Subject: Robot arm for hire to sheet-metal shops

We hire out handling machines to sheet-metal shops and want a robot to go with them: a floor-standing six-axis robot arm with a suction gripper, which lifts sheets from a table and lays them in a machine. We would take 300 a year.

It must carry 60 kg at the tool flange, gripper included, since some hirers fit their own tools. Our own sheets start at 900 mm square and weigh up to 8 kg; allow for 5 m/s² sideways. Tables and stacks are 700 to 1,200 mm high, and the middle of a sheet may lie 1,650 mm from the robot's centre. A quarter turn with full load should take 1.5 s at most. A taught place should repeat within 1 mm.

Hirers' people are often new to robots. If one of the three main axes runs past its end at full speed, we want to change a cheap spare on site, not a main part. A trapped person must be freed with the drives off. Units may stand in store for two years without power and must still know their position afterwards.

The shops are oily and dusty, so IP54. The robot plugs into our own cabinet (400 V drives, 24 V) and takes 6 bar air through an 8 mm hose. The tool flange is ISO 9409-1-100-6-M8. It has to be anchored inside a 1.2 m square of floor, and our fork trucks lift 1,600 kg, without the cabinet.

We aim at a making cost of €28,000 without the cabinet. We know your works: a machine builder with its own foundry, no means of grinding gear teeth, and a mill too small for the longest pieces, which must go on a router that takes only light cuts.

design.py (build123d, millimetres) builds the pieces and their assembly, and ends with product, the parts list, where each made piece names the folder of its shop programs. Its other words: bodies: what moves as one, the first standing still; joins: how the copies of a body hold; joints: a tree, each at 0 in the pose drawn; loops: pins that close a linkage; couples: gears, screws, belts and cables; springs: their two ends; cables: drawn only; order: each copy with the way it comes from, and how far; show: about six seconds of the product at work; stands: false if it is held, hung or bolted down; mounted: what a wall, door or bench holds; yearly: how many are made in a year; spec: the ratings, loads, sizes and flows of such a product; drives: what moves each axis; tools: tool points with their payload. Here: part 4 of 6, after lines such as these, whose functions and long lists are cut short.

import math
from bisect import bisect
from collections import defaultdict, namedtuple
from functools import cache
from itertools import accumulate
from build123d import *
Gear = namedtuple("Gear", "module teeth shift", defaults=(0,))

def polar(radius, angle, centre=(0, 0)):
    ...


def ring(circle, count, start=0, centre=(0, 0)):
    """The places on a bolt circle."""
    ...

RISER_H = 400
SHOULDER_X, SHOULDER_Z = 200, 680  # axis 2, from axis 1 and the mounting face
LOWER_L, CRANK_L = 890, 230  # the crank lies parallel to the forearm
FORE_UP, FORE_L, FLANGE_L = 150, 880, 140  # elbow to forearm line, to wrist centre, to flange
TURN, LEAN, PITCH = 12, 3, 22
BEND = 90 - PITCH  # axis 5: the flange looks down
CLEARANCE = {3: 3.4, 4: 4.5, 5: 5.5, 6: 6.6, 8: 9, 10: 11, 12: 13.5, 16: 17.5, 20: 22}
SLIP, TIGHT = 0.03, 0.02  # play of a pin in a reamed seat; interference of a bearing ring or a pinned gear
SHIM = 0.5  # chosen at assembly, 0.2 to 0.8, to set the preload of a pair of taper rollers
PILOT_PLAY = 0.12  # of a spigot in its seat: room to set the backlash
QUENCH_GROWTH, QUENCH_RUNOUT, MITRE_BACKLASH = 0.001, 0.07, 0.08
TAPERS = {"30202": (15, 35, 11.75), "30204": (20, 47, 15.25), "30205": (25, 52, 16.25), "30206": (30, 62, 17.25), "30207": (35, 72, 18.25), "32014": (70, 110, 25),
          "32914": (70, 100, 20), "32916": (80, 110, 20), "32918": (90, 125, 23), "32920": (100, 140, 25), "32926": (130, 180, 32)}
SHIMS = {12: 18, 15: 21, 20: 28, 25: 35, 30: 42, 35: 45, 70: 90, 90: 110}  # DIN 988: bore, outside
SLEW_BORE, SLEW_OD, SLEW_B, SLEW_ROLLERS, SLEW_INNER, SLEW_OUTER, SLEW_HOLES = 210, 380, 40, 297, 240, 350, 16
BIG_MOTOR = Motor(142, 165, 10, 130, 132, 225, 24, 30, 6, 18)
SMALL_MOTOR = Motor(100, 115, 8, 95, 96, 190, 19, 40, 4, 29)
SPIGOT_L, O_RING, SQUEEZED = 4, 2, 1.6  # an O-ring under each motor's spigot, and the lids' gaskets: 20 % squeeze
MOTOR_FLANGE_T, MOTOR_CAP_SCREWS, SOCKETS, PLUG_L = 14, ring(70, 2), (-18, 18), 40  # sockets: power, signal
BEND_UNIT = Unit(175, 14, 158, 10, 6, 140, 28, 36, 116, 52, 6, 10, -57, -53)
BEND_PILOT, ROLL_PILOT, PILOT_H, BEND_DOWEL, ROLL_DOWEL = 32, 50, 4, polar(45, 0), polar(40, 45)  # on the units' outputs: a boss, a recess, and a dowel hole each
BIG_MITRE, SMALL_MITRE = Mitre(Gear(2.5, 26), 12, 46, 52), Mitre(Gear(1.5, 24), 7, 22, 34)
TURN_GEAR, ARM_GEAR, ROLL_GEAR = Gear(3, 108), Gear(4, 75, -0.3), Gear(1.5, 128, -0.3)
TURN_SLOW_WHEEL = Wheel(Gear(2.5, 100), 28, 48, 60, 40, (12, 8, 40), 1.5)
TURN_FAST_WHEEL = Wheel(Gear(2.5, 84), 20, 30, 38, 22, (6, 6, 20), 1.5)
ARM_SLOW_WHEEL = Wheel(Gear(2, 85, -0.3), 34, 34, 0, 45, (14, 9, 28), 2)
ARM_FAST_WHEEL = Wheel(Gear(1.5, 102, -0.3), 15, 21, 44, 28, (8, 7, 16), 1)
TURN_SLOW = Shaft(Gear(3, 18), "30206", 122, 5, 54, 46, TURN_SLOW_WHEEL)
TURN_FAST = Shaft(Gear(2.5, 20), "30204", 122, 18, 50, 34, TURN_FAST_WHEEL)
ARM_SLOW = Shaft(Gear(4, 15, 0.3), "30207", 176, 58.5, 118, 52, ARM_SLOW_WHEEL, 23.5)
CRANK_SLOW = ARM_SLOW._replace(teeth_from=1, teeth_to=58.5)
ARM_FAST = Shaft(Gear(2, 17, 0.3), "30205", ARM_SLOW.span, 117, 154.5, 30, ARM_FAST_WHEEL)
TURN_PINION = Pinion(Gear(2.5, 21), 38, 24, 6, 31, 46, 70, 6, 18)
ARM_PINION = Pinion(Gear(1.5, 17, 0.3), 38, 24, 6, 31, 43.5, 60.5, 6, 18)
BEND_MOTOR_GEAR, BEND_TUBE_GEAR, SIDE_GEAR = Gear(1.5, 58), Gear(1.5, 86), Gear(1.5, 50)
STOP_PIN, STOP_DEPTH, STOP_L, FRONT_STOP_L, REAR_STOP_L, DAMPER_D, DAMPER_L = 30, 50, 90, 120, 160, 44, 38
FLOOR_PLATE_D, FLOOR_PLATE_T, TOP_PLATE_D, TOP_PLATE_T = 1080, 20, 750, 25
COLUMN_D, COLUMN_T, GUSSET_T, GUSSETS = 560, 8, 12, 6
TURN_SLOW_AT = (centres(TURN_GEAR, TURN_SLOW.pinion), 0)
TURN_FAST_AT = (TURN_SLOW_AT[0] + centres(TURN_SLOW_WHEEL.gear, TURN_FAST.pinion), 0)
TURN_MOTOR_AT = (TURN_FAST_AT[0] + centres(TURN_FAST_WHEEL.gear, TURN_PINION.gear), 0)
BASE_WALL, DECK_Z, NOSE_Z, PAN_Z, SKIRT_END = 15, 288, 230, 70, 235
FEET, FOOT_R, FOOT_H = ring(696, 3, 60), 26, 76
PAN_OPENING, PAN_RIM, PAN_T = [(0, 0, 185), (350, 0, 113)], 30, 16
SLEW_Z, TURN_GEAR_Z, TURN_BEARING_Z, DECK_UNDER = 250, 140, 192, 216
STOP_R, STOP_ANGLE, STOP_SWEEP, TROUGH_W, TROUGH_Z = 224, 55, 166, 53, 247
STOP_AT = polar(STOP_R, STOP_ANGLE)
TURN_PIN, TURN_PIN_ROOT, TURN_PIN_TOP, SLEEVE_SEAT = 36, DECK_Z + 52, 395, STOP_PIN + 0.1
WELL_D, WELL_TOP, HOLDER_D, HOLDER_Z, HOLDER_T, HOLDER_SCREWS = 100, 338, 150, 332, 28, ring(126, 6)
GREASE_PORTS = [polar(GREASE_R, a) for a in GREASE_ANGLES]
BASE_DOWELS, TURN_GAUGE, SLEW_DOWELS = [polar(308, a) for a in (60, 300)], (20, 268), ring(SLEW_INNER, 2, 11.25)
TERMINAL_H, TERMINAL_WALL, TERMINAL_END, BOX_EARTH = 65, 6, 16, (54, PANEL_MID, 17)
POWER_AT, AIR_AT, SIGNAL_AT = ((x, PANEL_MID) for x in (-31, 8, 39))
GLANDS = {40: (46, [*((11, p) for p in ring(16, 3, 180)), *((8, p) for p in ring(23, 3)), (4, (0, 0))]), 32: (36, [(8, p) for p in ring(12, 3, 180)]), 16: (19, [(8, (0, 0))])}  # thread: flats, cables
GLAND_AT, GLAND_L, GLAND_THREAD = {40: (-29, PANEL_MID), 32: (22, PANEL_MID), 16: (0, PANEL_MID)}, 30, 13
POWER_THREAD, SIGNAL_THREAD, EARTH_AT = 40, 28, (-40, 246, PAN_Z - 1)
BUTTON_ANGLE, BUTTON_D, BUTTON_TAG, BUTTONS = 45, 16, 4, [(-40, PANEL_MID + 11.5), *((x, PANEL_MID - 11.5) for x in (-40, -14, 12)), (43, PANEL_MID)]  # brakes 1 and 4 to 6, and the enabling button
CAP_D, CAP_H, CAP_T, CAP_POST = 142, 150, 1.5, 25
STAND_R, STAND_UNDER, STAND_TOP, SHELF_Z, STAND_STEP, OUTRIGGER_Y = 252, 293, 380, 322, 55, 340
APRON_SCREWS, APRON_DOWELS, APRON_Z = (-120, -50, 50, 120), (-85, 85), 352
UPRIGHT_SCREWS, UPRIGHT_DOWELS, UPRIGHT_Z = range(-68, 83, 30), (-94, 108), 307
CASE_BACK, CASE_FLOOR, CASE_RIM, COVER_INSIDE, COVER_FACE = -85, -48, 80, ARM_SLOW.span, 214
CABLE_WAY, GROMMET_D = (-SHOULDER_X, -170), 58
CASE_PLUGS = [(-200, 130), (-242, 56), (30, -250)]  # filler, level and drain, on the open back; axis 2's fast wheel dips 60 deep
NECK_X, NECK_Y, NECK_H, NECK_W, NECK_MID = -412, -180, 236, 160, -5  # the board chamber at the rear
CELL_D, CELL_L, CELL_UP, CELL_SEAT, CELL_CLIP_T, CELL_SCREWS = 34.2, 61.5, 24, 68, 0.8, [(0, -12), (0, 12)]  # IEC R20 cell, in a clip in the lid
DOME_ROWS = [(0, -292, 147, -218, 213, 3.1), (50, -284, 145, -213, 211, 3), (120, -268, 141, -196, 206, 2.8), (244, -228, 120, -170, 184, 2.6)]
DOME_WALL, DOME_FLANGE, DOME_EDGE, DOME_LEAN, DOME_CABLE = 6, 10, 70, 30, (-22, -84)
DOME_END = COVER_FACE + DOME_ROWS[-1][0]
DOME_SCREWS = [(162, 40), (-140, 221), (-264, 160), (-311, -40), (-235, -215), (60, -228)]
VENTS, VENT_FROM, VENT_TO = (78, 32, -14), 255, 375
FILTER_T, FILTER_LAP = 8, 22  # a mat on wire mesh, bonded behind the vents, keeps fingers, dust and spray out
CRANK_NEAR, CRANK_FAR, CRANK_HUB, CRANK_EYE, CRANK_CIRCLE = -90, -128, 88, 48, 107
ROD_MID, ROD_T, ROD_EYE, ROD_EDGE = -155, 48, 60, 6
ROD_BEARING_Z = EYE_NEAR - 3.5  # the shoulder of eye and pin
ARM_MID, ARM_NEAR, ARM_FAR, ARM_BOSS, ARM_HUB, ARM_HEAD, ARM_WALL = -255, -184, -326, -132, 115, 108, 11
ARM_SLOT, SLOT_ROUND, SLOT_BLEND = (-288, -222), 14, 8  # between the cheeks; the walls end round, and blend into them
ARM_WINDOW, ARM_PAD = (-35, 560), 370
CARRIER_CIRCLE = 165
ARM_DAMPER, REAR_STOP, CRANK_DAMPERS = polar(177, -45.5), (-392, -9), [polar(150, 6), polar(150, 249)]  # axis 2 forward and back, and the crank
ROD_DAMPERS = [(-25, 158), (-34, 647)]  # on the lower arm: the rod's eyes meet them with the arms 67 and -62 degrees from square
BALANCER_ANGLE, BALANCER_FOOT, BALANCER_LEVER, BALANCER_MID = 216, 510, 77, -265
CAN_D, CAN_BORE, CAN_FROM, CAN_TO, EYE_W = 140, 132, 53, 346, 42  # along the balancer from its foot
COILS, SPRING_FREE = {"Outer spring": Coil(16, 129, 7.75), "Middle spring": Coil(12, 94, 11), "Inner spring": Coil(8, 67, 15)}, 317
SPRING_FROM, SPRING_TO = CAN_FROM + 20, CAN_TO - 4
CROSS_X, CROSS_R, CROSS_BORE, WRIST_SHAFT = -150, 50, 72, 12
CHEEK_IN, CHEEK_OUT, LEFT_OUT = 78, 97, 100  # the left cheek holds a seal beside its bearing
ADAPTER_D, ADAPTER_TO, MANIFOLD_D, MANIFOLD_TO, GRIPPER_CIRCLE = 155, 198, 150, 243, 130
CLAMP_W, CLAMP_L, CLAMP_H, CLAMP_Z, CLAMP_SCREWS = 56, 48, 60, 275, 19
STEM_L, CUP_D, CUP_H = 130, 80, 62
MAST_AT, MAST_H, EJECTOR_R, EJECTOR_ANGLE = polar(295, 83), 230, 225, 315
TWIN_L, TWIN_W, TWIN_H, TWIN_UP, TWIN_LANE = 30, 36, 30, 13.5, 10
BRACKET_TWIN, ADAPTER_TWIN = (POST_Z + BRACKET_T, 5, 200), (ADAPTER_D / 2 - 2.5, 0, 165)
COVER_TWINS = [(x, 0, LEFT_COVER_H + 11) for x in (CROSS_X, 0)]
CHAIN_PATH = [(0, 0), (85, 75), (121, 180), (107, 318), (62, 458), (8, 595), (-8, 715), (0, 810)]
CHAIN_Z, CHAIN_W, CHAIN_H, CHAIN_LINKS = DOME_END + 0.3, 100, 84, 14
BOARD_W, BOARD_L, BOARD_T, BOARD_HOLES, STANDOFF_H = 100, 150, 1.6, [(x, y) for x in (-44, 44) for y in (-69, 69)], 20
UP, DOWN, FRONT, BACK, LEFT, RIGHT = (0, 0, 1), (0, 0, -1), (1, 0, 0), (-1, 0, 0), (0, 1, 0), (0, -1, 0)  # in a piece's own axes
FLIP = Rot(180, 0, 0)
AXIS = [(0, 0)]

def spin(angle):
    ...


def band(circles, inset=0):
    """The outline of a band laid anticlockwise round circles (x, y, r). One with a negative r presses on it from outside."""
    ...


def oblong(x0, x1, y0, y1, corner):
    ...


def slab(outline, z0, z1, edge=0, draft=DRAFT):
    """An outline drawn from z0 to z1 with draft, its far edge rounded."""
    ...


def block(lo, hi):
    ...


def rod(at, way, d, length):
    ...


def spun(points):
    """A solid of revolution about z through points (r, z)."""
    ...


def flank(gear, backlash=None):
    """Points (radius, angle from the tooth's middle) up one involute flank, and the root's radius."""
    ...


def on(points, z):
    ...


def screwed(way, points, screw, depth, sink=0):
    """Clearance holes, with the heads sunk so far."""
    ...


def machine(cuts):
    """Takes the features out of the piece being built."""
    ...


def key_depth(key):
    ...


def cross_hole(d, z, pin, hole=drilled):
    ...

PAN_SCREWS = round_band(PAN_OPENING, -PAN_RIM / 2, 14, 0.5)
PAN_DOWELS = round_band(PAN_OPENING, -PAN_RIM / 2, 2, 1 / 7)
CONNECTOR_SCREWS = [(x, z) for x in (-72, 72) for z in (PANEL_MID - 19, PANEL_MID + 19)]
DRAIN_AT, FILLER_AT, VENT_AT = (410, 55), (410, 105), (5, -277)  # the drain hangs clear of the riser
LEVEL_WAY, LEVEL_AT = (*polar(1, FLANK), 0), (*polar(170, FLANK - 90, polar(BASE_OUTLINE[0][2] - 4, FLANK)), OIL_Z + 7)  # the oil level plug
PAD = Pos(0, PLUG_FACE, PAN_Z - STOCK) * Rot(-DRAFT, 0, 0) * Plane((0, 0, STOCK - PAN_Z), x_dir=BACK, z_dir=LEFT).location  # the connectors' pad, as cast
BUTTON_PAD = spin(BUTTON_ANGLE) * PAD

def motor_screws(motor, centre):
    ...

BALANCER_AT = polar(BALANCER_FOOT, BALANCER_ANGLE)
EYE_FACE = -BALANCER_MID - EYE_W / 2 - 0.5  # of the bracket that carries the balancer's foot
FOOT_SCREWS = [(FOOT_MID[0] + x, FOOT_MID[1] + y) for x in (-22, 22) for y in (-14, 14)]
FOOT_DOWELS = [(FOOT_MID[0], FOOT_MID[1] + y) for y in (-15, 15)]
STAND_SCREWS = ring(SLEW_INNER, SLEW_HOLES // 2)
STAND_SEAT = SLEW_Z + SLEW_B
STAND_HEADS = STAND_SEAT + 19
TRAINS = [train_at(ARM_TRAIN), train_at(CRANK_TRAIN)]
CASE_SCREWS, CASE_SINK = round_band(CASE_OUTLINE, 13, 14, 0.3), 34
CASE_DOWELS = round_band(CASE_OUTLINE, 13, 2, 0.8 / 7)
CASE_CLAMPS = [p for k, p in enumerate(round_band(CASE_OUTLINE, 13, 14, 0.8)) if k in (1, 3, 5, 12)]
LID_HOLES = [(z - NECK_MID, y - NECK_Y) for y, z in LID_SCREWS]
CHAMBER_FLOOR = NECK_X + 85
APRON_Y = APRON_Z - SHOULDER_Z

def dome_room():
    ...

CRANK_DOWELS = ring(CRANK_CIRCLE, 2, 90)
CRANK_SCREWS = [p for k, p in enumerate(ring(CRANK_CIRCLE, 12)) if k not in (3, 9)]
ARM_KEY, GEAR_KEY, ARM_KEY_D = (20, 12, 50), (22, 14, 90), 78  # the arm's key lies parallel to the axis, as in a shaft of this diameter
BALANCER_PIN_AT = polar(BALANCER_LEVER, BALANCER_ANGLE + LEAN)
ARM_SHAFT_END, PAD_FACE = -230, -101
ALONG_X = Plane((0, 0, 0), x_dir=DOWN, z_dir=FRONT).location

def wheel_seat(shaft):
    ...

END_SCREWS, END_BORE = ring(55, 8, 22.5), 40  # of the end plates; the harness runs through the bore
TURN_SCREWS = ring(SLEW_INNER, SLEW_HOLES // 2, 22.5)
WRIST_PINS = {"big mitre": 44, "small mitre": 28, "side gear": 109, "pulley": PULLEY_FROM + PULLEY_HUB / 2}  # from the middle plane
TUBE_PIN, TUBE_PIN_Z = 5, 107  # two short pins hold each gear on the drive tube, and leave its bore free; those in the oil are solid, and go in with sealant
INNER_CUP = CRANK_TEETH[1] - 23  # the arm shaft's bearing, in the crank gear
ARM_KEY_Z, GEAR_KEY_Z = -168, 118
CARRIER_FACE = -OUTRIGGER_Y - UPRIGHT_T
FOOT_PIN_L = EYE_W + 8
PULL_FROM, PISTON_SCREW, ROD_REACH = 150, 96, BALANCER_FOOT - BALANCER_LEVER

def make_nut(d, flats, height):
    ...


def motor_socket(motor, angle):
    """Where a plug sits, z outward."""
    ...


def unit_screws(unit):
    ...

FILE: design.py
def unit_threads(unit):
    return ring(unit.out_circle, unit.out_screws, 30 if unit == BEND_UNIT else 15)


@cache
def make_unit_case(unit):
    """Strain wave unit: flange from z = 0, output toward +z."""
    with BuildPart() as case:
        add([rod((0, 0, -unit.depth), UP, unit.body - PILOT_PLAY, unit.depth + unit.out_z - 3), rod((0, 0, 0), UP, unit.flange, unit.flange_t)])
        add([rod((0, 0, 2), UP, unit.out_d + 0.6, unit.out_z), rod((0, 0, -unit.depth), UP, WRIST_SHAFT + 0.2, 10), rod((0, 0, 8 - unit.depth), UP, 0.6 * unit.body + 1, unit.depth - 5)], mode=Mode.SUBTRACT)
        add(rod((0, 0, 2), UP, unit.out_d + 6.6, unit.flange_t - 4), mode=Mode.SUBTRACT)
        with Locations(*on(unit_screws(unit), unit.flange_t)):
            Hole(CLEARANCE[unit.screw] / 2)
    return case.part


@cache
def make_unit_output(unit):
    with BuildPart() as output:
        add([rod((0, 0, 2.3), UP, unit.out_d, unit.out_z - 2.3), rod((0, 0, 2.3), UP, unit.out_d + 6, unit.flange_t - 4.6)])
        with Locations(*on(unit_threads(unit), unit.out_z)):
            Hole(unit.out_screw / 2, 2 * unit.out_screw + 2)
        if unit == BEND_UNIT:
            add(rod((0, 0, unit.out_z), UP, BEND_PILOT - SLIP, PILOT_H))
        else:
            add(rod((0, 0, unit.out_z), DOWN, ROLL_PILOT, PILOT_H + 1), mode=Mode.SUBTRACT)
        add(rod((*(BEND_DOWEL if unit == BEND_UNIT else ROLL_DOWEL), unit.out_z), DOWN, 8, 10.5), mode=Mode.SUBTRACT)
    return output.part


@cache
def make_unit_input(unit):
    with BuildPart() as generator:
        add([rod((0, 0, unit.input_end), UP, WRIST_SHAFT, 9 - unit.depth - unit.input_end), rod((0, 0, 8.2 - unit.depth), UP, 0.6 * unit.body, unit.depth - 6.4)])
        machine([cross_hole(WRIST_SHAFT, unit.pin_at, 4)])
    return generator.part


@cache
def make_mitre(mitre, bore):
    """Straight mitre gear, apex at the origin, hub toward +z. Bought as lapped pairs: the shop has no bevel generator."""
    gear = mitre.gear
    radius, s = gear.module * gear.teeth / 2, math.sqrt(0.5)
    virtual = Gear(gear.module, gear.teeth / s)
    points, root = flank(virtual, MITRE_BACKLASH)
    small = 1 - mitre.face * s / radius

    def on_back_cone(r, angle=0):
        return Vector(*polar(r * s, angle), 2 * radius - r * s)

    half = 180 / gear.teeth
    side = [(r, half - a / s * 0.97) for r, a in [(root, points[0][1]), *points[2:4], (points[4][0] + 0.8, points[4][1] * 0.7)]]
    gap = [on_back_cone(r, half + way * a) for way in (-1, 1) for r, a in side[::way]]
    gaps = Solid.make_loft([Wire.make_polygon([p * (k * radius / p.Z) for p in gap]) for k in (small - 0.15, 1.2)], ruled=True)
    crown, rim = on_back_cone(points[4][0]), on_back_cone(root - 2)
    with BuildPart() as wheel:
        add(spun([(bore / 2, rim.Z * small), (rim.X * small, rim.Z * small), (crown.X * small, crown.Z * small), (crown.X, crown.Z), (rim.X, rim.Z), (mitre.hub / 2, rim.Z), (mitre.hub / 2, mitre.back - 1.5),
                  (bore / 2 + 2.2, mitre.back - 1.5), (bore / 2 + 2.2, mitre.back), (bore / 2, mitre.back)]))
        with PolarLocations(0, gear.teeth):
            add(gaps, mode=Mode.SUBTRACT)
        machine([cross_hole(mitre.hub, WRIST_PINS["big mitre" if mitre == BIG_MITRE else "small mitre"], 4 if bore == WRIST_SHAFT else TUBE_PIN)])
    return wheel.part


@cache
def make_chain():
    """Energy chain: side plates with round ends, cross bars, and an eye at each end."""
    path = Edge.make_spline([Vector(p) for p in CHAIN_PATH])
    knees = [path.position_at(k / CHAIN_LINKS) for k in range(CHAIN_LINKS + 1)]
    links = []
    for k, (a, b) in enumerate(zip(knees, knees[1:])):
        pitch, inset = (b - a).length, 3 * (k % 2)
        at = Plane((a + b) / 2, x_dir=b - a, z_dir=UP)
        with BuildPart() as link:
            with BuildSketch(at.offset(inset), at.offset(CHAIN_W - 8 - inset)):
                SlotCenterToCenter(pitch, CHAIN_H - 2 * (k % 2))
            extrude(amount=8)
            add([at * block((-0.32 * pitch, y - 3, 5), (0.32 * pitch, y + 3, CHAIN_W - 5)) for y in (5 - CHAIN_H / 2, CHAIN_H / 2 - 5)])
        links.append(link.part)
    with BuildPart() as chain:
        add(links)
        with Locations(*on([CHAIN_PATH[0], CHAIN_PATH[-1]], CHAIN_W)):
            Hole(15.15)
    return chain.part


@cache
def make_chain_end():
    """The steel end bracket, from the last link to the elbow axis."""
    low = CHAIN_PATH[-1]
    with BuildPart() as end:
        for z in (0, CHAIN_W - 3):
            extrude(Pos(0, 0, z) * band([(*low, 20), (0, LOWER_L, 34)]), 3, dir=UP)
        add([block((18, LOWER_L - 30, 0), (22, LOWER_L + 4, CHAIN_W)), rod((*low, 0), UP, 30.3, 11), rod((*low, CHAIN_W), DOWN, 30.3, 11)])
        with Locations((0, LOWER_L, CHAIN_W)):
            Hole(15.15)
    return end.part


@cache
def make_connector(d):
    r = d / 2
    with BuildPart() as shell:
        add(spun([(0, -22), (r, -22), (r, 0), (r + 5, 0), (r + 5, 4), (r + 1, 4), (r + 1, 26), (r - 2, 26), (r - 2, 8), (0, 8)]))
        add([rod((*p, 8), UP, d / 16, 12) for p in (*AXIS, *ring(0.32 * d, 6), *ring(0.64 * d, 12))])
    return shell.part


@cache
def make_vent_filter():
    with BuildPart() as mat:
        add(block((DOME_ROWS[0][1], VENTS[-1] - FILTER_LAP, VENT_FROM - FILTER_LAP), (-150, VENTS[0] + FILTER_LAP, VENT_TO + FILTER_LAP)))
        add(dome_room(), mode=Mode.INTERSECT)
        add(Pos(FILTER_T, 0) * dome_room(), mode=Mode.SUBTRACT)
    return mat.part


@cache
def make_cell_clip():
    r = CELL_D / 2 - 0.2
    with BuildPart() as clip:
        with BuildSketch(Plane.XZ):
            for out, mode in ((CELL_CLIP_T, Mode.ADD), (0, Mode.SUBTRACT)):
                with Locations((0, CELL_UP)):
                    Circle(r + out, mode=mode)
                    Rectangle(16 + 2 * out, CELL_UP - CELL_CLIP_T + out, align=(Align.CENTER, Align.MAX), mode=mode)
            with Locations((0, CELL_UP + 0.6 * r)):
                Rectangle(2 * CELL_D, CELL_D, align=(Align.CENTER, Align.MIN), mode=Mode.SUBTRACT)
        extrude(amount=20, both=True)
        machine([screwed(DOWN, on(CELL_SCREWS, 0), 5, 2)])
    return clip.part


@cache
def make_gland(d):
    """From its shoulder; its insert has a hole for each cable."""
    flats, holes = GLANDS[d]
    with BuildPart() as gland:
        add([make_nut(d - 2, flats, 6), Pos(0, 0, 12) * make_nut(d - 2, flats, GLAND_L - 16), rod((0, 0, -GLAND_THREAD), UP, d, GLAND_THREAD + GLAND_L)])
        add([rod((*at, GLAND_L), DOWN, cable, GLAND_THREAD + GLAND_L) for cable, at in holes], mode=Mode.SUBTRACT)
    return gland.part


@cache
def make_twin_clamp():
    """Hose and lead run along x."""
    with BuildPart() as clamp:
        extrude(oblong(-TWIN_L / 2, TWIN_L / 2, -TWIN_W / 2, TWIN_W / 2, 3), TWIN_H, dir=UP)
        add([rod((-TWIN_L / 2, y, TWIN_UP), FRONT, 8, TWIN_L) for y in (-TWIN_LANE, TWIN_LANE)], mode=Mode.SUBTRACT)
        machine([screwed(UP, on(AXIS, TWIN_H), 6, TWIN_H)])
    return clamp.part


@cache
def make_window_plug():
    with BuildPart() as plug:
        add(slab(oblong(-20, 20, -32, 32, 12), ARM_MID + 30, ARM_NEAR + 30))
        add(block((-30, -40, ARM_NEAR - 17), (30, 40, ARM_NEAR - 5)), mode=Mode.INTERSECT)
    return plug.part


@cache
def make_stop_pad():
    with BuildPart() as pad:
        extrude(oblong(-34, 34, -50, 50, 6), 14, dir=UP)
        with Locations((0, -30, 14), (0, 30, 14)):
            CounterBoreHole(3.3, 6, 9)
    return pad.part


@cache
def make_stem():
    """Sprung level compensator; z = 0 is the shoulder under its thread."""
    return spun([(3, -CLAMP_H - 16), (7, -CLAMP_H - 16), (7, -CLAMP_H - 4), (10, -CLAMP_H - 4), (10, 0), (17, 0), (17, 10), (15, 10), (15, STEM_L - 22), (11, STEM_L - 20), (11, STEM_L), (6.58, STEM_L), (6.58, STEM_L - 12), (3, STEM_L - 12)])


@cache
def make_cup():
    r = CUP_D / 2
    folds = [(r - 5 * (k % 2), 22 + k * (CUP_H - 22) / 6) for k in range(7)]
    return spun([(3, -9), (6.58, -9), (6.58, 0), (13, 0), (14, 14), *folds, (r - 2, CUP_H), (r - 9, CUP_H - 8), (r - 9, 22), (3, 16)])


@cache
def make_fitting():
    return spun([(3, -8), (5, -8), (5, 0), (7.5, 0), (7.5, 16), (6, 16), (6, 20), (4, 20), (4, 4), (3, 4)])


EJECTOR_PORTS = {"vacuum": (RIGHT, (-30, -24, 15)), "air": (LEFT, (-30, 24, 15)), "signal": (LEFT, (-10, 18, 41))}


@cache
def make_ejector():
    with BuildPart() as ejector:
        extrude(oblong(-60, 60, -24, 24, 5), 30, dir=UP)
        add([*(block((x, -18, 30), (x + 26, 18, 52)) for x in (-50, -21)), rod((15, 0, 41), FRONT, 24, 70)])  # blow-off valve, supply valve, silencer
        add([rod(at, way, 14, 10) for way, at in EJECTOR_PORTS.values()])
        add([rod((x, 0, 0), UP, 6, 14) for x in (-45, 45)], mode=Mode.SUBTRACT)
    return ejector.part


# ================================================================ frames, as the robot stands
def facing(way, at=(0, 0, 0), x=None):
    return Plane(at, x_dir=x, z_dir=way).location


STAND = Pos(0, 0, RISER_H)
BASE = STAND * spin(-TURN)
SHOULDER = facing(RIGHT, (SHOULDER_X, 0, RISER_H + SHOULDER_Z), FRONT)
LOWER = SHOULDER * spin(-LEAN)
CRANK_ANGLE = 180 - PITCH
CRANK = SHOULDER * spin(CRANK_ANGLE)
ROD = SHOULDER * Pos(*polar(CRANK_L, CRANK_ANGLE), ROD_MID) * spin(-LEAN)
ROD_EYES = [ROD * Pos(0, y, ROD_BEARING_Z - ROD_MID) * FLIP for y in (0, LOWER_L)]
UPPER = LOWER * Pos(0, LOWER_L) * spin(LEAN - PITCH)
FORE = UPPER * Pos(0, FORE_UP) * ALONG_X
WRIST = UPPER * Pos(FORE_L, FORE_UP)
LEFT_COVER = WRIST * Pos(0, 0, -LEFT_OUT) * FLIP
TILT = WRIST * spin(-BEND)
TOOL = TILT * ALONG_X
EJECTOR = TOOL * spin(EJECTOR_ANGLE) * Pos(EJECTOR_R, 0, MANIFOLD_TO) * FLIP
TERMINAL_BOX, BUTTON_BOX = BASE * PAD, BASE * BUTTON_PAD
PANEL, BUTTON_PANEL = (box * Pos(0, 0, TERMINAL_H + SQUEEZED) for box in (TERMINAL_BOX, BUTTON_BOX))
EARTH, TERMINAL_EARTH = BASE * Pos(*EARTH_AT) * FLIP, TERMINAL_BOX * Pos(*BOX_EARTH) * spin(130)
TWIN_SEATS = [("upper arm", UPPER * facing(FRONT, BRACKET_TWIN, DOWN)), *(("forearm", LEFT_COVER * Pos(*at)) for at in COVER_TWINS), ("flange", TOOL * facing(FRONT, ADAPTER_TWIN, UP))]
CHAMBER = SHOULDER * facing(BACK, (CHAMBER_FLOOR, NECK_Y, NECK_MID), UP)
LID = CHAMBER * Pos(0, 0, CHAMBER_FLOOR - NECK_X + SQUEEZED)
CELL = LID * Pos(0, 0, CELL_SEAT) * FLIP
BALANCER = SHOULDER * facing((*polar(-1, BALANCER_ANGLE), 0), (*BALANCER_AT, BALANCER_MID), UP)

# ================================================================ where each copy goes, in the order of assembly
places, bodies, joins, joints, couples = defaultdict(list), defaultdict(list), [], [], []
bodies["base"] = []


def point(frame, at=(0, 0, 0)):
    return [round(v, 3) for v in (frame * Pos(*at)).position]


def direction(frame, way=UP):
    return [round(v, 6) for v in (frame * Pos(*way)).position - frame.position]


def copy(name, body, place, pressed=None):
    """Enters one more copy of a piece, and gives its name."""
    places[name].append(place)
    bodies[body].append(label := f"{name}-{len(places[name])}")
    if pressed:
        joins.append([label, pressed, "press"])
    return label


def put(copies, frame=None, way=UP, travel=100):
    step = {"put": [copies] if isinstance(copies, str) else list(copies)}
    return step | {"from": direction(frame, way), "travel": travel} if frame else step


def group(name, steps, frame, way, travel):
    """Built aside, then brought in as one."""
    return [{"group": name, "steps": steps}, put("@" + name, frame, way, travel)]


def several(name, body, frame, points, way, travel, pressed=None):
    return put([copy(name, body, frame * facing(way, p), pressed) for p in points], frame, way, travel)


def screws(d, length, body, frame, points, way, travel=0):
    return several(f"Screw M{d}x{length}", body, frame, points, way, travel or length + 5)


def dowels(d, length, body, frame, points, way, pressed):
    return several(f"Dowel {d}x{length}", body, frame, points, way, length + 5, pressed)


def stop_pin(body, frame, at, way, holder, length=STOP_L):
    return several(f"Stop pin {STOP_PIN}x{length}", body, frame, [tuple(p - STOP_DEPTH * w for p, w in zip(at, way))], way, STOP_DEPTH + 5, holder)


def damper(body, frame, at, way, holder, length=STOP_L):
    """A stop pin in its holder's face, with its sleeve flush with its end."""
    pin = stop_pin(body, frame, at, way, holder, length)
    return [pin, several("Damper", body, frame, [tuple(p + (length - STOP_DEPTH - DAMPER_L) * w for p, w in zip(at, way))], way, DAMPER_L + 5, pin["put"][0])]


def rod_pin(body, lever, eye):
    """Pressed in from the lever's near side, before the lever is fitted."""
    return put(copy("Rod pin", body, eye, lever), eye, DOWN, 90)


def tube_pins(kind, frame, hub, z, gear):
    """From both sides, through a gear's hub and the drive tube's wall."""
    return [several(f"{kind} {TUBE_PIN}x12", "drive tube", frame, [(0, way[1] * (hub / 2 - 12), z)], way, 14, gear) for way in (LEFT, RIGHT)]


def spring_pin(d, length, body, frame, z, pressed):
    """Across a hub, along its y."""
    return put(copy(f"Spring pin {d}x{length}", body, frame * facing(LEFT, (0, -length / 2, z)), pressed), frame, LEFT, length + 2)


def key_in(key, d, body, frame, z, shaft):
    return put(copy("Key {}x{}x{}".format(*key), body, frame * facing(FRONT, (d / 2 - key_depth(key), 0, z), UP), shaft), frame, FRONT, 20)


def bearing(size, place, outer, inner, housing, shaft):
    """Both rings; outer and inner are their bodies."""
    names = ("cup", "cone") if size in TAPERS else ("outer ring", "inner ring")
    return [copy(f"Bearing {size} {names[0]}", outer, place, housing), copy(f"Bearing {size} {names[1]}", inner, place, shaft)]


def seal(size, body, place, housing):
    return copy("Seal {}x{}x{}".format(*size), body, place, housing)


def hinge(name, carrier, moves, frame, at=(0, 0, 0), way=UP, **more):
    joints.append({"name": name, "type": "hinge", "on": carrier, "moves": moves, "at": point(frame, at), "axis": direction(frame, way), **more})


def meshed(gear, phase, at, mate, mate_at):
    """How far a mate must be turned so that its teeth fall into the gaps of a gear that is turned by phase."""
    line = math.degrees(math.atan2(mate_at[1] - at[1], mate_at[0] - at[0]))
    return line + 180 + 180 / mate.teeth + (line - phase) * gear.teeth / mate.teeth


def couple(follows, drive, follower, driver, copies, sign=-1):
    couples.append({"follows": follows, "drive": drive, "ratio": sign * driver.teeth / follower.teeth, "between": copies})


def servo(kind, axis, carrier, frame, at, phase, sockets, pinion=None):
    """A motor whose shaft points along -z of the frame, with its pinion pinned on. Gives the steps, and the pinion."""
    motor, rotor = BIG_MOTOR if kind == "Large" else SMALL_MOTOR, f"motor {axis}"
    place, shaft = frame * Pos(*at), frame * Pos(*at) * spin(phase)
    pair = [copy(f"{kind} motor case", carrier, place * spin(sockets)), copy(f"{kind} motor rotor", rotor, shaft)]
    motors[axis] = pair
    plugs[axis] = [(carrier, place * spin(sockets) * motor_socket(motor, angle)) for angle in SOCKETS]
    if not pinion:
        return [put(pair)], None
    name, sizes = pinion
    gear = copy(name, rotor, shaft * FLIP, pair[1])
    return [put(pair), put(gear, frame, DOWN, 40), spring_pin(sizes.pin, {38: 36, 30: 28}[sizes.hub], rotor, shaft * FLIP, sizes.pin_at, gear)], gear


def o_rings(motor, body, frame, points):
    return several(f"O-ring {motor.spigot - 5}x{O_RING}", body, frame, [(x, y, z - SPIGOT_L - SQUEEZED / 2) for x, y, z in points], UP, 15)


def shim(size, body, place, way=UP, travel=40):
    """Under the cone of a taper roller bearing, from z = 0 of the place."""
    bore = TAPERS[size][0]
    return put(copy(f"Shim {bore}x{SHIMS[bore]}", body, place), place, way, travel)


def motor_bolts(motor, body, frame, at):
    return screws(motor.screw, 30 if motor == BIG_MOTOR else 25, body, frame, on(motor_screws(motor, at), at[2] + MOTOR_FLANGE_T), UP)


def countershaft(name, wheel_name, sizes, body, carrier, place, housings):
    """A pinion shaft with its key, wheel and two taper rollers: gives shaft, the key's step, wheel, the bearings at its two ends, and the shim's step."""
    width, seat = TAPERS[sizes.bearing][2], wheel_seat(sizes)
    shaft = copy(name, body, place)
    key = key_in(sizes.wheel.key, sizes.wheel.bore, body, place, seat + (sizes.wheel.length + sizes.wheel.blend) / 2, shaft)
    wheel = copy(wheel_name, body, place * Pos(0, 0, seat), shaft)
    ends = place * Pos(0, 0, -width), place * Pos(0, 0, sizes.span + width) * FLIP
    return shaft, key, wheel, *(bearing(sizes.bearing, end, carrier, body, housing, shaft) for end, housing in zip(ends, housings)), shim(sizes.bearing, body, place * Pos(0, 0, sizes.span - SHIM), travel=20)


def plug_in(*axes):
    return [put(copy("Motor plug", body, at, motors[axis][0]), at, UP, 25) for axis in axes for body, at in plugs[axis]]


def earth(stud):
    return [put(copy("Earth lug", "base", stud), stud, UP, 80), several("Lock washer", "base", stud, on(AXIS, 1), UP, 80), screws(6, 12, "base", stud, on(AXIS, 1.7), UP, 80)]


def sealed_box(name, frame, glands, more=()):
    """A box on the skirt with its glands, then its lid's gasket."""
    steps = [put(copy(name, "base", frame))]
    for d in glands:
        steps += [put(copy(f"Gland M{d}", "base", frame * Pos(*GLAND_AT[d]) * FLIP), frame, DOWN, 30), several(f"Gland nut M{d}", "base", frame, on([GLAND_AT[d]], TERMINAL_WALL), UP, 70)]
    return [*group(name.lower(), [*steps, *more], frame, UP, 50), put(copy("Box gasket", "base", frame * Pos(0, 0, TERMINAL_H)), frame, UP, 20)]


def twin_clamps():
    return [step for body, seat in TWIN_SEATS for step in (put(copy("Twin clamp", body, seat), seat, UP, 30), screws(6, 40, body, seat, on(AXIS, TWIN_H), UP))]


motors, plugs = {}, {}


def riser_steps():
    floor, column = copy("Riser floor", "base", spin(-TURN)), copy("Riser column", "base", Pos(0, 0, FLOOR_PLATE_T))
    gussets = [copy("Gusset", "base", spin(30 - TURN + 360 * k / GUSSETS) * facing(RIGHT, (0, GUSSET_T / 2, FLOOR_PLATE_T), FRONT)) for k in range(GUSSETS)]
    top = copy("Riser top", "base", BASE * Pos(0, 0, -TOP_PLATE_T))
    joins.extend([a, b, "weld"] for a, b in [(column, floor), (top, column), *((g, other) for g in gussets for other in (floor, column, top))])
    return [put(floor), put(column, STAND), put(gussets, STAND, UP, RISER_H), put(top, STAND)]

def base_steps():
    base, pan = copy("Base", "base", BASE), copy("Oil pan", "base", BASE)
    slew = [copy("Slewing ring outer", "base", BASE * Pos(0, 0, SLEW_Z)), copy("Slewing ring inner", "stand", STAND * Pos(0, 0, SLEW_Z))]
    gear = copy("Axis 1 gear", "stand", STAND)
    slow_phase = meshed(TURN_GEAR, TURN, (0, 0), TURN_SLOW.pinion, TURN_SLOW_AT)
    fast_phase = meshed(TURN_SLOW_WHEEL.gear, slow_phase, TURN_SLOW_AT, TURN_FAST.pinion, TURN_FAST_AT)
    slow, slow_key, slow_wheel, slow_top, slow_low, slow_shim = countershaft("Axis 1 slow shaft", "Axis 1 slow wheel", TURN_SLOW, "slow 1", "base", BASE * Pos(*TURN_SLOW_AT, TURN_BEARING_Z) * spin(slow_phase) * FLIP, (base, pan))
    fast, fast_key, fast_wheel, fast_low, fast_top, fast_shim = countershaft("Axis 1 fast shaft", "Axis 1 fast wheel", TURN_FAST, "fast 1", "base", BASE * Pos(*TURN_FAST_AT, PAN_Z) * spin(fast_phase), (pan, base))
    at = (*TURN_MOTOR_AT, NOSE_Z)
    motor, pinion = servo("Large", 1, "base", BASE, at, meshed(TURN_FAST_WHEEL.gear, fast_phase, TURN_FAST_AT, TURN_PINION.gear, TURN_MOTOR_AT), 90, ("Axis 1 pinion", TURN_PINION))
    hinge("axis 1", "base", "stand", BASE, (0, 0, SLEW_Z + SLEW_B / 2), range=[-165 - TURN, 165 - TURN])
    for name, centre in (("slow 1", TURN_SLOW_AT), ("fast 1", TURN_FAST_AT), ("motor 1", TURN_MOTOR_AT)):
        hinge(name, "base", name, BASE, (*centre, TURN_BEARING_Z))
    couple("slow 1", "axis 1", TURN_SLOW.pinion, TURN_GEAR, [slow, gear])
    couple("fast 1", "slow 1", TURN_FAST.pinion, TURN_SLOW_WHEEL.gear, [fast, slow_wheel])
    couple("motor 1", "fast 1", TURN_PINION.gear, TURN_FAST_WHEEL.gear, [pinion, fast_wheel])
    crown = NOSE_Z + BIG_MOTOR.length + CAP_POST
    posts = [(TURN_MOTOR_AT[0] - y, x) for x, y in MOTOR_CAP_SCREWS]
    gearbox = [put(base), put(seal((280, 310, 15), "base", BASE * Pos(0, 0, SLEW_Z - 7) * FLIP, base), BASE), put(slew, BASE),
               screws(12, 45, "base", BASE, on(ring(SLEW_OUTER, SLEW_HOLES, 11.25), STAND_SEAT - 13), UP), put(slow_top, BASE, DOWN, 210), put(fast_top, BASE, DOWN, 210),
               put(gear, BASE, DOWN, 260), screws(12, 75, "stand", STAND, on(TURN_SCREWS, TURN_GEAR_Z + 60), DOWN, 140),
               *group("axis 1 fast shaft", [put(fast), fast_key, put(fast_wheel, BASE), fast_shim], BASE, DOWN, 210), *group("axis 1 slow shaft", [put(slow), slow_key, put(slow_wheel, BASE, DOWN), slow_shim], BASE, DOWN, 210),
               put(slow_low, BASE, DOWN), put(fast_low, BASE, DOWN), dowels(10, 30, "base", BASE, on(PAN_DOWELS, PAN_Z + 15), DOWN, base),
               *group("oil pan", [put(pan), put(copy("Standpipe", "base", BASE, pan), BASE), put(copy("Large grommet", "base", BASE * Pos(0, 0, PAN_Z - 20), "Standpipe-1"), BASE, DOWN, 40),
                                  several("Oil plug M16", "base", BASE, on([DRAIN_AT], PAN_Z - PAN_T), DOWN, 20)], BASE, DOWN, 290),
               screws(10, 35, "base", BASE, on(PAN_SCREWS, PAN_Z - PAN_T), DOWN), several("Oil plug M16", "base", BASE, on([FILLER_AT], NOSE_Z), UP, 20),
               several("Breather", "base", BASE, on([VENT_AT], DECK_Z - 1), UP, 20), several("Flush plug", "base", BASE, [LEVEL_AT], LEVEL_WAY, 20),
               *earth(EARTH)]
    stand = [put(copy("Stand", "stand", STAND)), dowels(10, 30, "stand", STAND, on(FOOT_DOWELS, SHELF_Z - 15), UP, "Stand-1"), put(copy("Foot bracket", "stand", STAND), STAND),
             screws(12, 35, "stand", STAND, on(FOOT_SCREWS, STAND_UNDER + 13), DOWN, 55), several("Grease nipple", "stand", STAND, on(GREASE_PORTS, SHELF_Z), UP, 20)]
    buttons = [put(copy("Button plate", "base", BUTTON_PANEL)), several("Push button", "base", BUTTON_PANEL, on(BUTTONS, 3), UP, 40), several("Button nut", "base", BUTTON_PANEL, on(BUTTONS, 0), DOWN, 40)]
    connectors = [put(copy("Connector plate", "base", PANEL)), several("Power connector", "base", PANEL, on([POWER_AT], 3), UP, 30), several("Power connector nut", "base", PANEL, on([POWER_AT], 0), DOWN, 30),
                  several("Signal connector", "base", PANEL, on([SIGNAL_AT], 3), UP, 30), several("Signal connector nut", "base", PANEL, on([SIGNAL_AT], 0), DOWN, 30),
                  several("Air bulkhead", "base", PANEL, on([AIR_AT], 3), UP, 30), several("Bulkhead nut", "base", PANEL, on([AIR_AT], 0), DOWN, 30)]
    return [dowels(16, 40, "base", BASE, on(BASE_DOWELS, -20), UP, "Riser top-1"), *group("base", gearbox, BASE, UP, 100), screws(20, 100, "base", BASE, on(FEET, FOOT_H), UP),
            *sealed_box("Terminal box", TERMINAL_BOX, (40, 32), earth(TERMINAL_EARTH)), *group("connectors", connectors, PANEL, UP, 40), screws(6, 80, "base", PANEL, on(CONNECTOR_SCREWS, 3), UP),
            *sealed_box("Button box", BUTTON_BOX, (16,)), *group("buttons", buttons, BUTTON_PANEL, UP, 45), screws(6, 80, "base", BUTTON_PANEL, on(CONNECTOR_SCREWS, 3), UP),
            o_rings(BIG_MOTOR, "base", BASE, [at]), *group("motor 1", motor, BASE, UP, 90), motor_bolts(BIG_MOTOR, "base", BASE, at), several("Standoff M5", "base", BASE, on(posts, crown - CAP_POST), UP, 15),
            put(copy("Motor cap", "base", BASE * Pos(*TURN_MOTOR_AT, crown) * spin(90) * FLIP), BASE, UP, CAP_H + 5), screws(5, 10, "base", BASE, on(posts, crown + CAP_T), UP),
            several("Cap plug", "base", BASE, on([TURN_MOTOR_AT], crown + CAP_T), UP, 15, "Motor cap-1"), *plug_in(1),
            dowels(10, 30, "stand", STAND, on(SLEW_DOWELS, STAND_SEAT - 15), UP, slew[1]), *group("stand", stand, STAND, UP, 100), screws(12, 45, "stand", STAND, on(STAND_SCREWS, STAND_HEADS), UP, 125)]


def shoulder_steps():
    case, cover = copy("Gear case", "stand", SHOULDER), copy("Gear cover", "stand", SHOULDER)
    crank_gear, shaft = copy("Crank gear", "crank", CRANK), copy("Arm shaft", "lower arm", LOWER)
    arm_gear = copy("Arm gear", "lower arm", LOWER, shaft)
    trains, drives = {}, []
    for axis, name, sizes, gear, phase, (slow_at, fast_at, motor_at) in ((2, "Arm slow shaft", ARM_SLOW, arm_gear, -LEAN, TRAINS[0]), (3, "Crank slow shaft", CRANK_SLOW, crank_gear, CRANK_ANGLE, TRAINS[1])):
        slow_phase = meshed(ARM_GEAR, phase, (0, 0), sizes.pinion, slow_at)
        fast_phase = meshed(ARM_SLOW_WHEEL.gear, slow_phase, slow_at, ARM_FAST.pinion, fast_at)
        slow = countershaft(name, "Shoulder slow wheel", sizes, f"slow {axis}", "stand", SHOULDER * Pos(*slow_at) * spin(slow_phase), (case, cover))
        fast = countershaft("Shoulder fast shaft", "Shoulder fast wheel", ARM_FAST, f"fast {axis}", "stand", SHOULDER * Pos(*fast_at) * spin(fast_phase), (case, cover))
        at = (*motor_at, COVER_FACE)
        motor, pinion = servo("Large", axis, "stand", SHOULDER, at, meshed(ARM_FAST_WHEEL.gear, fast_phase, fast_at, ARM_PINION.gear, motor_at), 0, ("Shoulder pinion", ARM_PINION))
        for kind, centre in (("slow", slow_at), ("fast", fast_at), ("motor", motor_at)):
            hinge(f"{kind} {axis}", "stand", f"{kind} {axis}", SHOULDER, (*centre, COVER_INSIDE), DOWN)
        couple(f"slow {axis}", f"axis {axis}", sizes.pinion, ARM_GEAR, [slow[0], gear])
        couple(f"fast {axis}", f"slow {axis}", ARM_FAST.pinion, ARM_SLOW_WHEEL.gear, [fast[0], slow[2]])
        couple(f"motor {axis}", f"fast {axis}", ARM_PINION.gear, ARM_FAST_WHEEL.gear, [pinion, fast[2]])
        trains[f"slow {axis}"], trains[f"fast {axis}"] = slow, fast
        drives += [o_rings(BIG_MOTOR, "stand", SHOULDER, [at]), *group(f"motor {axis}", motor, SHOULDER, UP, 80), motor_bolts(BIG_MOTOR, "stand", SHOULDER, at)]
    # Axis 3 is the crank's angle to the stand. The controller keeps it less axis 2 within -60 to +65, and rod and gripper off the stand; each range here is the axis's own
    raised = {"axis 5": -18 * 360 / SIDE_GEAR.teeth}
    hinge("axis 2", "stand", "lower arm", SHOULDER, (0, 0, COVER_INSIDE), DOWN, range=[-70 - LEAN, 95 - LEAN], after=raised | {"axis 3": 12.5 - PITCH})
    hinge("axis 3", "stand", "crank", SHOULDER, (0, 0, -37), DOWN, range=[-30 - PITCH, 135 - PITCH], after=raised | {"axis 2": 52.5 - LEAN})

    def keyed(name):
        return group(name, [put(trains[name][0]), trains[name][1]], SHOULDER, UP, 210)

    seal_ring = copy("Seal ring", "crank", CRANK)
    gearbox = [put(case), several("Oil plug M16", "stand", SHOULDER, on(CASE_PLUGS, CASE_FLOOR - 13), DOWN, 45),
               put(bearing("32926", CRANK * Pos(0, 0, -33), "stand", "crank", case, crank_gear), SHOULDER, UP, 120),
               put(bearing("32926", CRANK * Pos(0, 0, -41) * FLIP, "stand", "crank", case, crank_gear), SHOULDER, DOWN), put(seal((150, 180, 10), "stand", SHOULDER * Pos(0, 0, CASE_BACK), case), SHOULDER, DOWN),
               *(put(train[3], SHOULDER) for train in trains.values()), put(crank_gear, SHOULDER, UP, 180), put(seal_ring, SHOULDER, DOWN),
               dowels(12, 32, "crank", CRANK, on(CRANK_DOWELS, CRANK_NEAR + 12), DOWN, crank_gear), *group("crank", [put(copy("Crank", "crank", CRANK)), rod_pin("crank", "Crank-1", ROD_EYES[0])], SHOULDER, DOWN, 100),
               screws(12, 45, "crank", CRANK, on(CRANK_SCREWS, CRANK_FAR + 13), DOWN, 60),
               put(seal((80, 100, 10), "crank", CRANK * Pos(0, 0, INNER_CUP - 14), crank_gear), SHOULDER), put(bearing("32916", CRANK * Pos(0, 0, INNER_CUP), "crank", "lower arm", crank_gear, shaft), SHOULDER), *keyed("slow 3"),
               *group("arm shaft", [put(shaft), key_in(GEAR_KEY, 85, "lower arm", LOWER, GEAR_KEY_Z, shaft), put(arm_gear, SHOULDER, UP, 160)], SHOULDER, UP, 440), *keyed("slow 2"),
               put([trains["slow 2"][2], trains["slow 3"][2]], SHOULDER), *keyed("fast 2"), *keyed("fast 3"), put([trains["fast 2"][2], trains["fast 3"][2]], SHOULDER),
               *(step for train in trains.values() for step in (train[5], put(train[4], SHOULDER))), shim("32914", "lower arm", LOWER * Pos(0, 0, COVER_INSIDE - SHIM), travel=50),
               put(bearing("32914", LOWER * Pos(0, 0, COVER_INSIDE + 20) * FLIP, "stand", "lower arm", cover, shaft), SHOULDER),
               dowels(10, 30, "stand", SHOULDER, on(CASE_DOWELS, CASE_RIM - 15), UP, case), put(cover, SHOULDER, UP, 145), screws(10, 120, "stand", SHOULDER, on(CASE_SCREWS, COVER_FACE - CASE_SINK), UP, 160),
               several("Hole cap", "stand", SHOULDER, on(CASE_SCREWS, COVER_FACE - 8), UP, 15, cover), several("Small hole cap", "stand", SHOULDER, on(CASE_CLAMPS, COVER_FACE - 8), UP, 15, cover),
               put(seal((55, 72, 8), "stand", SHOULDER * Pos(0, 0, COVER_FACE - 4) * FLIP, cover), SHOULDER),
               put(copy("Large grommet", "stand", SHOULDER * Pos(*CABLE_WAY, COVER_FACE - 22), cover), SHOULDER, UP, 30), *drives]
    apron = lambda xs, z: [(x - SHOULDER_X, APRON_Y, z) for x in xs]
    mouth = CHAMBER * Pos(0, 0, CHAMBER_FLOOR - NECK_X)
    well = STAND * Pos(*STOP_AT)
    stop = [put(copy("Stop holder", "stand", well)), put(copy("Axis 1 stop pin", "stand", well, "Stop holder-1"), well, DOWN), screws(12, 35, "stand", well, on(AXIS, TURN_PIN_TOP + 10), UP),
            several("Damper", "stand", well, on(AXIS, TROUGH_Z + 6), UP, 45, "Axis 1 stop pin-1") | {"from": direction(well, DOWN)}]
    cell = [put(copy("Board lid", "stand", LID)), put(copy("Cell clip", "stand", CELL), CELL), screws(5, 10, "stand", CELL, on(CELL_SCREWS, CELL_CLIP_T), UP, 80),
            put(copy("Backup cell", "stand", CELL * facing(LEFT, (0, -CELL_L / 2, CELL_UP))), CELL, LEFT, 55)]
    joins.extend([["Backup cell-1", "Cell clip-1", "clamp"], ["Vent filter-1", "Dome-1", "glue"]])
    return [*group("shoulder", gearbox, STAND, UP, 150), dowels(12, 40, "stand", SHOULDER, apron(APRON_DOWELS, -STAND_STEP + 18), DOWN, case) | {"travel": 70}, screws(16, 40, "stand", SHOULDER, apron(APRON_SCREWS, CASE_BACK + 14), DOWN, 60),
            *group("axis 1 stop", stop, STAND, UP, 100), screws(12, 50, "stand", well, on(HOLDER_SCREWS, HOLDER_Z + HOLDER_T), UP, 105),
            *(step for at in CRANK_DAMPERS for step in damper("stand", SHOULDER, (*at, CASE_BACK), DOWN, case)),
            several("Standoff M3", "stand", CHAMBER, on(BOARD_HOLES, 0), UP, 90), put(copy("Board", "stand", CHAMBER * Pos(0, 0, STANDOFF_H)), CHAMBER), screws(3, 6, "stand", CHAMBER, on(BOARD_HOLES, STANDOFF_H + BOARD_T), UP, 70),
            put(copy("Lid gasket", "stand", mouth), CHAMBER), *group("board lid", cell, CHAMBER, UP, 100), screws(6, 20, "stand", LID, on(LID_HOLES, 8), UP, 70),
            *plug_in(2, 3), *group("dome", [put(copy("Dome", "stand", SHOULDER)), put(copy("Vent filter", "stand", SHOULDER), SHOULDER, FRONT, 60)], SHOULDER, UP, 250), screws(8, 25, "stand", SHOULDER, on(DOME_SCREWS, COVER_FACE + DOME_FLANGE), UP),
            several("Flush plug", "stand", SHOULDER, on([motor for *_, motor in TRAINS], DOME_END), UP, 20),
            several("Dome grommet", "stand", SHOULDER, on([DOME_CABLE], DOME_END - 14), UP, 20, "Dome-1")]


def end_plate(body, frame, z):
    return [put(copy("End plate", body, frame * Pos(0, 0, z) * FLIP), frame, DOWN, 110), screws(8, 25, body, frame, on(END_SCREWS, z - 10), DOWN, 115)]


def lower_arm_steps():
    arm = copy("Lower arm", "lower arm", LOWER, "Arm shaft-1")
    foot, can, head = (copy(name, "balancer", BALANCER) for name in ("Can foot", "Can", "Can head"))
    pull, piston = copy("Pull rod", "pull rod", BALANCER), copy("Piston", "pull rod", BALANCER)
    joins.extend([[foot, can, "weld"], [head, can, "weld"]])
    bush = lambda body, z, eye: put(copy("Eye bush", body, BALANCER * facing(FRONT, (-20, 0, z)), eye), BALANCER, FRONT, 45)
    balancer = [put(can), put(head, BALANCER), put(copy("Guide bush", "balancer", BALANCER * Pos(0, 0, CAN_TO - 4), head), BALANCER), put(pull, BALANCER, UP, 290),
                *(put(copy(name, "balancer", BALANCER * Pos(0, 0, SPRING_FROM)), BALANCER, DOWN, 300) for name in COILS), put(piston, BALANCER, DOWN), screws(12, 75, "pull rod", BALANCER, on(AXIS, PISTON_SCREW), DOWN, 120),
                put(foot, BALANCER, DOWN), bush("balancer", 0, foot), bush("pull rod", ROD_REACH, pull)]
    hinge("balancer foot", "stand", "balancer", BALANCER, way=FRONT)
    joints.append({"name": "balancer stroke", "type": "slide", "on": "balancer", "moves": "pull rod", "at": point(BALANCER, (0, 0, CAN_TO)), "axis": direction(BALANCER), "range": [-2, 92]})
    foot_pin = SHOULDER * Pos(*BALANCER_AT, -EYE_FACE) * FLIP
    # Leaning back, the arm meets the long stop pin on the upright's horn with this pad.
    pad = LOWER * facing(BACK, (PAD_FACE, ARM_PAD, ARM_MID), UP)
    carrier = copy("Carrier", "stand", SHOULDER)
    arm_group = [put(arm), put(copy("Window plug", "lower arm", LOWER * Pos(*ARM_WINDOW), arm), LOWER, DOWN, 20), put(copy("Stop pad", "lower arm", pad), pad), screws(6, 16, "lower arm", pad, [(0, -30, 5), (0, 30, 5)], UP, 30),
                 *group("balancer", balancer, BALANCER, DOWN, 120), several("Hardened pin 25x100", "lower arm", LOWER, on([BALANCER_PIN_AT], ARM_SLOT[0] + 1), UP, 160, arm),
                 *(step for at in ROD_DAMPERS for step in damper("lower arm", LOWER, (*at, ARM_NEAR), UP, arm))]
    upright = [put(copy("Upright", "stand", SHOULDER)), *damper("stand", SHOULDER, (*ARM_DAMPER, -OUTRIGGER_Y), UP, "Upright-1", FRONT_STOP_L), stop_pin("stand", SHOULDER, (*REAR_STOP, -OUTRIGGER_Y), UP, "Upright-1", REAR_STOP_L)]
    return [key_in(ARM_KEY, ARM_KEY_D, "lower arm", LOWER, ARM_KEY_Z, "Arm shaft-1"), *group("lower arm", arm_group, SHOULDER, DOWN, 220), *end_plate("lower arm", LOWER, ARM_SHAFT_END - 1),
            put(copy("Foot pin", "stand", foot_pin), foot_pin), screws(12, 100, "stand", foot_pin, on(AXIS, FOOT_PIN_L), UP),
            put(bearing("6016", LOWER * Pos(0, 0, ARM_FAR + 2), "lower arm", "stand", arm, carrier), SHOULDER, DOWN), *group("upright", upright, SHOULDER, DOWN, 120),
            dowels(12, 40, "stand", SHOULDER, [(x - SHOULDER_X, UPRIGHT_Z - SHOULDER_Z, 20 - OUTRIGGER_Y) for x in UPRIGHT_DOWELS], DOWN, "Stand-1") | {"travel": 60},
            screws(12, 45, "stand", SHOULDER, [(x - SHOULDER_X, UPRIGHT_Z - SHOULDER_Z, CARRIER_FACE + 12) for x in UPRIGHT_SCREWS], DOWN, 60),
            put(carrier, SHOULDER, DOWN), screws(10, 35, "stand", SHOULDER, on(ring(CARRIER_CIRCLE, 6), CARRIER_FACE - 16), DOWN)]
